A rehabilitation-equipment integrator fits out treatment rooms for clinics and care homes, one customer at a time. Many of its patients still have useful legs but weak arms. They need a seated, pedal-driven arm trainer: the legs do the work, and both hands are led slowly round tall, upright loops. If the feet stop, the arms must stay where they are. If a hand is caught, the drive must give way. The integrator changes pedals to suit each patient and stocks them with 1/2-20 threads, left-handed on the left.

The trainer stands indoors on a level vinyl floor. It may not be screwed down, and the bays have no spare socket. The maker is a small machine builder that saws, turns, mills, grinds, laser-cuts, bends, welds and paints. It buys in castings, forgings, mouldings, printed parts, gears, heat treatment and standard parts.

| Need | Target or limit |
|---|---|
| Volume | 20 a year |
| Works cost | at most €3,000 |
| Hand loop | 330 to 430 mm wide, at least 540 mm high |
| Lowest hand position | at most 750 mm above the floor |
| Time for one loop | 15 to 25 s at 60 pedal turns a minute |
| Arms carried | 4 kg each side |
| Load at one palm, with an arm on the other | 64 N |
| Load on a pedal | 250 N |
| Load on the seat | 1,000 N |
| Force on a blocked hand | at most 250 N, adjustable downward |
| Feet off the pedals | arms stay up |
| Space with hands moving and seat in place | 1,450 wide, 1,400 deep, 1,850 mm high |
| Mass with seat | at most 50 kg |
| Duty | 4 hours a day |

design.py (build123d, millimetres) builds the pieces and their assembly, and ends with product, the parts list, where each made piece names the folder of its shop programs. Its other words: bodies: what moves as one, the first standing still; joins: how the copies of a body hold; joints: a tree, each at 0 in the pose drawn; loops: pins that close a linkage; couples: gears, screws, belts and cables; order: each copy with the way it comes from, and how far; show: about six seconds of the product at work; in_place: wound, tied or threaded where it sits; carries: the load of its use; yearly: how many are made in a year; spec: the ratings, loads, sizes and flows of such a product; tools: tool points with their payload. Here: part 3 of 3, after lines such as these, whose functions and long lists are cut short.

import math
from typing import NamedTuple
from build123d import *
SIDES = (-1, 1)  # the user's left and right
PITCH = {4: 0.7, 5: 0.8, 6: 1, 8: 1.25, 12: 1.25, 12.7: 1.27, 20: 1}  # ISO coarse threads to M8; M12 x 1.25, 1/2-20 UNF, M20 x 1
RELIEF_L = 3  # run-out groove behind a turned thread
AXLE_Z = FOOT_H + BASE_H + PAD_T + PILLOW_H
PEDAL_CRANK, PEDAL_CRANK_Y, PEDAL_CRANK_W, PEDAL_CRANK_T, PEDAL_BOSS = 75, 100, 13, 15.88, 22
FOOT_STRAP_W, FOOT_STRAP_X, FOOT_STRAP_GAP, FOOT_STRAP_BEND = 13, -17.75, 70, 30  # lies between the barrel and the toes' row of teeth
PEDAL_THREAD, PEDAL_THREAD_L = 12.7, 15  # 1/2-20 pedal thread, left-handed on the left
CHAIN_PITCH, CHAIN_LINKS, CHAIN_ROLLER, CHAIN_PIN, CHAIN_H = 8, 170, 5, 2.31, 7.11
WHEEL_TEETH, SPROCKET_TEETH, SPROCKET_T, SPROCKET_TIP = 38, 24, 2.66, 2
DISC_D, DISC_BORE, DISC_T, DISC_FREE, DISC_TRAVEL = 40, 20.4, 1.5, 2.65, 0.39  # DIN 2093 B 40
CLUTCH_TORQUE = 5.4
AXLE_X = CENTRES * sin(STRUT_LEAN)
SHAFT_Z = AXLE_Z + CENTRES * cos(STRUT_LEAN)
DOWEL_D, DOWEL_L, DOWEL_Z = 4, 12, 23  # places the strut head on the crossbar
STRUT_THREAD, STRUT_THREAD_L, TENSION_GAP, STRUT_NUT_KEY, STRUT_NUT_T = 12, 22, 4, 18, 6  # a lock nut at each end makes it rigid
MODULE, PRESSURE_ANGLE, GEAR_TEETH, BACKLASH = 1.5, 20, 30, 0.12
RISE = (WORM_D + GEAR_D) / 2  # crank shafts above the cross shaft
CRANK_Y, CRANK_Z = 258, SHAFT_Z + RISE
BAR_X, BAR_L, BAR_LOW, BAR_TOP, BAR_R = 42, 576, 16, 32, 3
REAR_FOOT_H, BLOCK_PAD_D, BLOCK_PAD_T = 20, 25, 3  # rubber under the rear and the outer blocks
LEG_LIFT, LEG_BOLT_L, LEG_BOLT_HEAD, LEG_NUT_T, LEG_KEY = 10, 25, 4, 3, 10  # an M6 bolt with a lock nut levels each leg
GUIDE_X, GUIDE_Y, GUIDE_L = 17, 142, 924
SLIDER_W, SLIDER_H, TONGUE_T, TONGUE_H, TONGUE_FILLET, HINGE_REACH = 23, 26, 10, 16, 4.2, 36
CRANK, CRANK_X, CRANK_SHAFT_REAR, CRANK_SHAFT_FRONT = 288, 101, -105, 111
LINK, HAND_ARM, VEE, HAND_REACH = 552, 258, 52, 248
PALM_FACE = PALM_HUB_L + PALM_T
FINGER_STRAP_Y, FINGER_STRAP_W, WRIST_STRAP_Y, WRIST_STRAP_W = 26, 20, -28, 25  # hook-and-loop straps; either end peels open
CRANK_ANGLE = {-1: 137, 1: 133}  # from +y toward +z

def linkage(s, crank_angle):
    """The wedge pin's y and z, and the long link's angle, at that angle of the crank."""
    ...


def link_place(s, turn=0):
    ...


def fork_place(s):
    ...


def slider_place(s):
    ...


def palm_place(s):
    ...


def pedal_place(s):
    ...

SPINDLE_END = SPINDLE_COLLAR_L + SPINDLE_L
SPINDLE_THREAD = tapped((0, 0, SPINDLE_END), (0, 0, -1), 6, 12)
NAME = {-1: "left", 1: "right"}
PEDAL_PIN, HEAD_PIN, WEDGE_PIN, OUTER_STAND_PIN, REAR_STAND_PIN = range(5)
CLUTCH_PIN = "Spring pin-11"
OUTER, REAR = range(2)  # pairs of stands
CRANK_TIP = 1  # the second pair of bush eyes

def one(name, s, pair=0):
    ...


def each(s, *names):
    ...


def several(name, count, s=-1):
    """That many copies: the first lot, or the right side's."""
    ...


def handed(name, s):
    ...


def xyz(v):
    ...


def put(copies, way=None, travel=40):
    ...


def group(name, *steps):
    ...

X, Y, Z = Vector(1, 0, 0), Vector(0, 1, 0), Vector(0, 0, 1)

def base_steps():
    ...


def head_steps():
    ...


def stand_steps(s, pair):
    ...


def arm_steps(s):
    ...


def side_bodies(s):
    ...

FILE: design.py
def side_joins(s):
    """Welds are TIG fillets and mitres, made in a jig; the 42CrMo4 legs and stands are preheated."""
    # The pieces are drawn without their weld beads, and the rear arms without their knurl
    welds = [each(s, *pair) for pair in (("Strut head", "Upper strut"), ("Bush eye", "Lower strut"), ("Brace collar", "Brace arm"), ("Brace arm", "Brace leg"),
                                         ("Wedge", "Long link"), ("Long link", "Link offset"), ("Link offset", "Fork"),
                                         ("Wedge", "Hand arm"), ("Hand arm", "Hand rod"))]
    welds += [[one("Rod eye", s, k), one("Stand rod", s, k)] for k in (OUTER, REAR)] + [[one("Bush eye", s, CRANK_TIP), one("Crank rod", s)]]
    welds += [[one("Leg", s), "Crossbar-1"]]
    bush_seats = [*each(s, "Pillow block", "Bush eye", "Strut head"), handed("yoke", s), one("Outrigger", s), *each(s, "Shaft housing") * 2,
                  *[one("Bush eye", s, CRANK_TIP)] * 2, *each(s, "Slider") * 2]
    pin_seats = [handed("pedal crank", s), *each(s, "Crank shaft", "Wedge"), one("Rod eye", s, OUTER), one("Rod eye", s, REAR)]
    pin_shafts = ["Pedal axle-1", *each(s, "Crank rod", "Crank pin", "Outrigger", "Rear arm")]
    presses = [[one("Bush", s, k), seat] for k, seat in enumerate(bush_seats)]
    presses += [[one("Spring pin", s, k), seat] for k, seats in enumerate(zip(pin_seats, pin_shafts)) for seat in seats]
    presses += [[one("Wheel pin", s), handed("worm wheel", s)], [one("Rear arm", s), "Crossbar-1"], [one("Shaft housing", s), handed("yoke", s)],
                *(each(s, *pair) for pair in (("Wheel pin", "Crank shaft"), ("Crank rod", "Crank shaft"), ("Shaft knob", "Crank shaft"), ("Strut dowel", "Strut head"),
                                              ("Guide", "Guide bracket"), ("Hinge bush", "Slider"), ("Palm bush", "Palm plate"))),
                *([one("Pedal bush", s, k), one("Pedal", s)] for k in (0, 1))]
    return [*([*pair, "weld"] for pair in welds), *([*pair, "press"] for pair in presses), [*each(s, "Block pad", "Foot block"), "glue"],
            *([*each(s, name, "Palm plate"), "tie"] for name in ("Finger strap", "Wrist strap")), [*each(s, "Foot strap", "Pedal"), "tie"]]


def hinge(name, on, moves, at, axis, **more):
    return {"name": name, "type": "hinge", "on": on, "moves": moves, "at": xyz(at), "axis": xyz(axis), **more}


def side_joints(s):
    n, height = NAME[s], slider_place(s).position.Z - CRANK_Z
    low, high = (math.sqrt(reach ** 2 - (CRANK_Y - GUIDE_Y - HINGE_REACH) ** 2) - height for reach in (LINK - CRANK, LINK + CRANK))
    return [hinge(f"{n} pedal", "pedal shaft", f"{n} pedal", pedal_place(s).position, -Y, holds_by="hand"),  # the foot holds it
            hinge(f"{n} crank", "frame", f"{n} crank", (BAR_X, s * CRANK_Y, CRANK_Z), X),
            hinge(f"{n} wedge", f"{n} crank", f"{n} coupler", link_place(s).position, X),
            {"name": f"{n} slider", "type": "slide", "on": "frame", "moves": f"{n} slider", "at": xyz(slider_place(s).position), "axis": [0, 0, 1],
             "range": [math.floor(low), math.ceil(high)]},  # the crank's dead centres end it
            hinge(f"{n} palm", f"{n} coupler", f"{n} palm", palm_place(s).position, X, holds_by="hand")]


PEDAL_TURNS = GEAR_TEETH * SPROCKET_TEETH / WHEEL_TEETH  # for one loop of the hands
CRANK_TORQUE = 25  # N m, with 64 N at the palm and the linkage's own weight
SITTER = 1000  # N


def show(parts=12, seconds=6):
    moves = []
    for k in range(1, parts + 1):
        turn = 360 * k / parts
        move = {"pedalling": round(turn * PEDAL_TURNS, 2)}
        for s in SIDES:
            move[f"{NAME[s]} pedal"] = -move["pedalling"]
            move[f"{NAME[s]} palm"] = round(linkage(s, CRANK_ANGLE[s])[2] - linkage(s, CRANK_ANGLE[s] - s * turn)[2], 1)
        moves.append({"move": move, "seconds": seconds / parts, "steady": True})
    return moves


def made(material, finish, *names, **more):
    return {name: {"folder": name.lower().replace(" ", "_"), "material": material, "finish": finish, **more} for name in names}


def thread_along(d, start, end, male=False, hand=1, x=0):
    """A thread along Z, from its mouth or root to its end."""
    left = {"left": True} if hand < 0 else {}
    return {"male": male, "d": d, "pitch": PITCH[d], **left, "from": [x, 0, start], "to": [x, 0, end]}


def pedal_crank_threads(s):
    return [thread_along(PEDAL_THREAD, PEDAL_CRANK_T, 0, hand=s, x=PEDAL_CRANK)]


def pedal_spindle_threads(s):
    return [thread_along(PEDAL_THREAD, -RELIEF_L, -PEDAL_THREAD_L, male=True, hand=s),
            thread_along(6, SPINDLE_END, SPINDLE_END - SPINDLE_THREAD.thread)]


def bought(name, material, finish, grams, thread=None):
    threads = {"threads": [{"male": True, "d": thread[0], "pitch": PITCH[thread[0]], "from": [0, 0, thread[1]], "to": [0, 0, thread[2]]}]} if thread else {}
    return {"bought": name, "material": material, "finish": finish, "grams": grams, **threads}


STEEL, ALLOY, FREE_CUTTING = "structural steel S355", "alloy steel 42CrMo4", "free-cutting steel 11SMnPb30"
GREY, DARK, LIGHT, PHOSPHATED = "#606265 paint", "#383838 paint", "#c4c4c2 paint", "#606265 phosphated steel"

product = {
    "name": "Pedal-driven arm trainer",
    "yearly": 20,
    "pieces": {
        **made("aluminium A356", "#353a36 paint", "Left base", "Right base"),
        **made(STEEL, GREY, "Crossbar", "Strut head", "Upper strut", "Lower strut", "Bush eye", "Strut sleeve", "Brace collar", "Brace arm", "Brace leg",
               "Guide bracket", "Pillow block", "Axle spacer", "Rod eye",
               "Crank rod", "Wedge", "Long link", "Link offset", "Fork", "Hand arm", "Hand rod"),
        **made(ALLOY, GREY, "Outrigger", "Rear arm", "Leg"),
        **made(ALLOY, DARK, "Stand rod"),
        **made("mild steel S235", DARK, "Foot block"),
        **made(STEEL, "blackened steel", "Chain wheel", "Sprocket", "Sprocket hub", "Clutch hub", "Clutch plate"),
        **made("phosphor bronze", "bronze", "Clutch ring"),
        **made("mild steel S235", LIGHT, "Stool foot", "Stool post", "Seat flange"),
        **made("plywood", LIGHT, "Seat"),
        **made(ALLOY, PHOSPHATED, "Pedal axle", "Cross shaft", "Crank shaft", "Crank pin"),
        # The pedal threads alone hold the spindles in their cranks
        **made(STEEL, GREY, "Left pedal crank", threads=pedal_crank_threads(-1)),
        **made(STEEL, GREY, "Right pedal crank", threads=pedal_crank_threads(1)),
        **made(ALLOY, PHOSPHATED, "Left pedal spindle", threads=pedal_spindle_threads(-1)),
        **made(ALLOY, PHOSPHATED, "Right pedal spindle", threads=pedal_spindle_threads(1)),
        **made(ALLOY, "#505255 blackened steel", "Guide"),
        **made(FREE_CUTTING, PHOSPHATED, "Shaft housing", "Base spacer"),
        **made("aluminium 6061-T6", GREY, "Left yoke", "Right yoke", "Slider"),
        **made("case-hardening steel 16MnCr5", "#707275 polished steel", "Left worm", "Right worm"),
        **made("acetal (POM)", "white plastic", "Bearing pad"),
        **made("acetal (POM)", "black plastic", "Strut ring"),
        **made("acetal (POM)", "#707275 plastic", "Shaft knob"),
        **made("PA12", "#c8ccc8 plastic", "Palm plate"),
        **made("PA12", "#2a2e2b plastic", "Pedal"),
        **made("rubber EPDM", "black rubber", "Stool sole"),
        **{f"{side} worm wheel": bought(f"throated worm wheel, CuSn12Ni bronze, module {MODULE}, {GEAR_TEETH} teeth, centres {RISE}, single start, {hand} hand, bore 1/2 inch H7",
                                        "phosphor bronze", "#5c5a54 greased bronze", 239) for side, hand in (("Left", "right"), ("Right", "left"))},
        "Finger strap": bought(f"hook-and-loop strap {FINGER_STRAP_W} x 300, a hook tab at each end", "fabric", "black fabric", 4),
        "Wrist strap": bought(f"hook-and-loop strap {WRIST_STRAP_W} x 350, a hook tab at each end", "fabric", "#c4c6c2 fabric", 6),
        "Foot strap": bought(f"hook-and-loop strap {FOOT_STRAP_W} x 450, a hook tab at one end", "fabric", "black fabric", 4),
        "Disc spring": bought(f"disc spring DIN 2093 B 40, {DISC_FREE} free, fitted {DISC_TRAVEL} lower at 1440 N", "spring steel 51CrV4", "phosphated, dark grey", 10.95),
        "Chain": bought(f"roller chain 05B-1, simplex, {CHAIN_LINKS} pitches", "steel", "blackened steel", 245),
        "Bush": bought("flanged composite bush 1/2 x 19/32 x 3/8 inch", "mild steel strip with sintered bronze and PTFE lining", "grey steel", 5),
        "Pedal bush": bought("flanged plain bush 12 x 14 x 12, flange 20, plastic", "filled pa6 with solid lubricant", "dark grey plastic", 0.94),
        "Palm bush": bought("flanged plain bush 10 x 12 x 15, flange 18, plastic", "filled pa6 with solid lubricant", "dark grey plastic", 0.96),
        "Hinge bush": bought("wrapped composite bush 8 x 10 x 10", "mild steel strip with sintered bronze and PTFE lining", "tin-plated steel", 2.12),
        "Spring pin": bought("slotted spring pin ISO 8752 5 x 20, heavy duty, 17.54 kN", "spring steel", "oiled spring steel", 1.82),
        "Wheel pin": bought("slotted spring pin ISO 8752 5 x 28, heavy duty, 17.54 kN", "spring steel", "oiled spring steel", 2.57),
        "Axle key": bought("parallel key ANSI B17.1, 1/8 x 1/8 x 5/8 inch, round ends, steel C45", "steel C45", "bright steel", 1.2),
        "Hinge screw": bought("shoulder screw 8 x 16, M6, ISO 7379, 12.9", "alloy steel 12.9", "blackened steel", 13.5, (6, -2.6, -11)),
        "Toe foot stud": bought("rubber foot with stud 25 x 10, M6 x 10, at least 26 kg", "zinc steel", "zinc steel", 8.4, (6, 0, 10)),
        "Toe foot": bought("rubber foot with stud 25 x 10, M6 x 10, at least 26 kg", "rubber", "black rubber", 4),
        "Block foot stud": bought("rubber foot with stud 25 x 20, M6 x 18, 26 kg", "zinc steel", "zinc steel", 9.86, (6, 0, 18)),
        "Block foot": bought("rubber foot with stud 25 x 20, M6 x 18, 26 kg", "rubber", "black rubber", 9),
        **{name: bought("large or penny washer ISO7093 M6, 18 x 1.6, zinc steel", "steel", "grey steel", 2.8) for name in ("Arm washer", "Pedal washer")},
        "Upper strut nut": {**bought("thin nut ISO 4035 M12 x 1.25, left hand", "steel", "grey steel", 7.7),
                            "threads": [{"male": False, "d": STRUT_THREAD, "pitch": PITCH[STRUT_THREAD], "left": True, "from": [0, 0, 0], "to": [0, 0, STRUT_NUT_T]}]},
        "Lower strut nut": {"bought": "ISO4035 M12x1.25", "finish": "grey steel"},
        "Palm washer": bought("large or penny washer ISO7093 M5, 15 x 1, zinc steel", "steel", "zinc steel", 1.2),
        **{name: {"bought": size, "finish": "blackened steel"} for name, size in {
            "Tie screw": "ISO4762 M8x60", "Pillow screw": "ISO4762 M4x16", "Strut screw": "ISO4762 M5x16", "Yoke screw": "ISO7380 M6x25",
            "Cap screw": "ISO4762 M4x16", "Bracket screw": "ISO4762 M6x16", "Pedal screw": "ISO7380 M6x12",
            "Guide screw": "ISO7380 M6x12", "Arm screw": "ISO7380 M6x12", "Collar screw": "ISO4026 M5x5", "Brace screw": "ISO4026 M6x10",
            "Hub screw": "ISO4026 M5x5", "Block screw": "ISO4026 M8x12", "Clutch nut": "ISO4035 M20x1", "Strut dowel": f"ISO2338 {DOWEL_D}x{DOWEL_L}"}.items()},
        "Block pad": {"bought": f"FOOT {BLOCK_PAD_D}x{BLOCK_PAD_T}", "finish": "black rubber"},
        "Leg bolt": {"bought": f"ISO4017 M6x{LEG_BOLT_L}"},
        "Leg nut": {"bought": "ISO4035 M6"},
        "Palm screw": {"bought": "ISO7380 M5x10"},
        "Seat screw": {"bought": "WOOD 4x20"},
    },
    "bodies": {
        "frame": [],
        "pedal shaft": ["Pedal axle-1", "Chain wheel-1", "Sprocket hub-1", "Axle key-1", "Hub screw-1",
                        *(c for s in SIDES for c in (*each(s, "Strut ring", "Axle spacer", "Pedal washer", "Pedal screw"),
                                                     handed("pedal crank", s), handed("pedal spindle", s), one("Spring pin", s, PEDAL_PIN)))],
        "cross shaft": ["Cross shaft-1", "Clutch hub-1", *several("Clutch ring", 2), "Clutch plate-1", "Disc spring-1", "Clutch nut-1",
                        CLUTCH_PIN, "Left worm-1", "Right worm-1"],
        "sprocket": ["Sprocket-1"],
        **side_bodies(-1), **side_bodies(1),
    },
    "joins": [*side_joins(-1), *side_joins(1), ["Sprocket hub-1", "Chain wheel-1", "weld"], [CLUTCH_PIN, "Clutch hub-1", "press"], [CLUTCH_PIN, "Cross shaft-1", "press"],
              ["Stool post-1", "Stool foot-1", "weld"], ["Seat flange-1", "Stool post-1", "weld"], ["Stool sole-1", "Stool foot-1", "glue"]],
    "joints": [hinge("pedalling", "frame", "pedal shaft", (AXLE_X, 0, AXLE_Z), -Y),
               hinge("cross shaft", "frame", "cross shaft", (0, 0, SHAFT_Z), -Y),
               hinge("clutch slip", "cross shaft", "sprocket", (0, 0, SHAFT_Z), -Y, holds_by=["Clutch ring-1", "Sprocket-1"]),
               *side_joints(-1), *side_joints(1)],
    "loops": [{"between": [f"{NAME[s]} coupler", f"{NAME[s]} slider"], "at": xyz(fork_place(s).position), "axis": [1, 0, 0]} for s in SIDES],
    "couples": [{"follows": "cross shaft", "drive": "pedalling", "between": ["Sprocket-1", "Chain wheel-1"], "belt": "Chain-1", "ratio": WHEEL_TEETH / SPROCKET_TEETH},
                *({"follows": f"{NAME[s]} crank", "drive": "cross shaft", "ratio": -s / GEAR_TEETH, "between": [handed("worm wheel", s), handed("worm", s)]} for s in SIDES)],
    # The user's legs are the only drive: there is no motor, supply, board or cable. Chain and gears run without guards.
    "tools": [{"on": one("Palm plate", s), "at": xyz((palm_place(s) * Pos(0, 0, PALM_FACE)).position), "payload_kg": 4} for s in SIDES],
    "order": [*base_steps(), *head_steps(), *(step for pair in (OUTER, REAR) for s in SIDES for step in stand_steps(s, pair)),
              {"put": ["Chain-1"], "in_place": "wound"},  # laid round both sprockets and closed with a connecting link
              *arm_steps(-1), *arm_steps(1),
              group("stool", put("Stool foot-1"), put("Stool post-1", Z), put("Seat flange-1", Z), put("Seat-1", Z), put(several("Seat screw", 4), -Z), put("Stool sole-1", -Z)),
              put("@stool", X, 200)],
    "show": show(),
    "carries": [{"on": [one(name, s)], "newtons": load} for name, load in (("Palm plate", 64), ("Pedal", 250)) for s in SIDES]
               + [{"on": ["Seat-1"], "newtons": SITTER}],  # the stool stands free, placed to suit the user
    "spec": {"grams": 46500,  # an estimate: 38 kg for the machine and 8.5 kg for the stool
             "size": [None, None, 1650],
             "work": [{"drive": "pedalling", "by": "foot", "out": f"{NAME[s]} crank", "travel": round(360 / PEDAL_TURNS), "newtons": 1000 * CRANK_TORQUE} for s in SIDES],
             "loads": [{"on": "Seat-1", "newtons": SITTER, "way": [0, 0, -1]}, {"joint": "cross shaft", "newton_metres": CLUTCH_TORQUE},
                       *({"joint": f"{NAME[s]} crank", "newton_metres": CRANK_TORQUE} for s in SIDES)]},
}
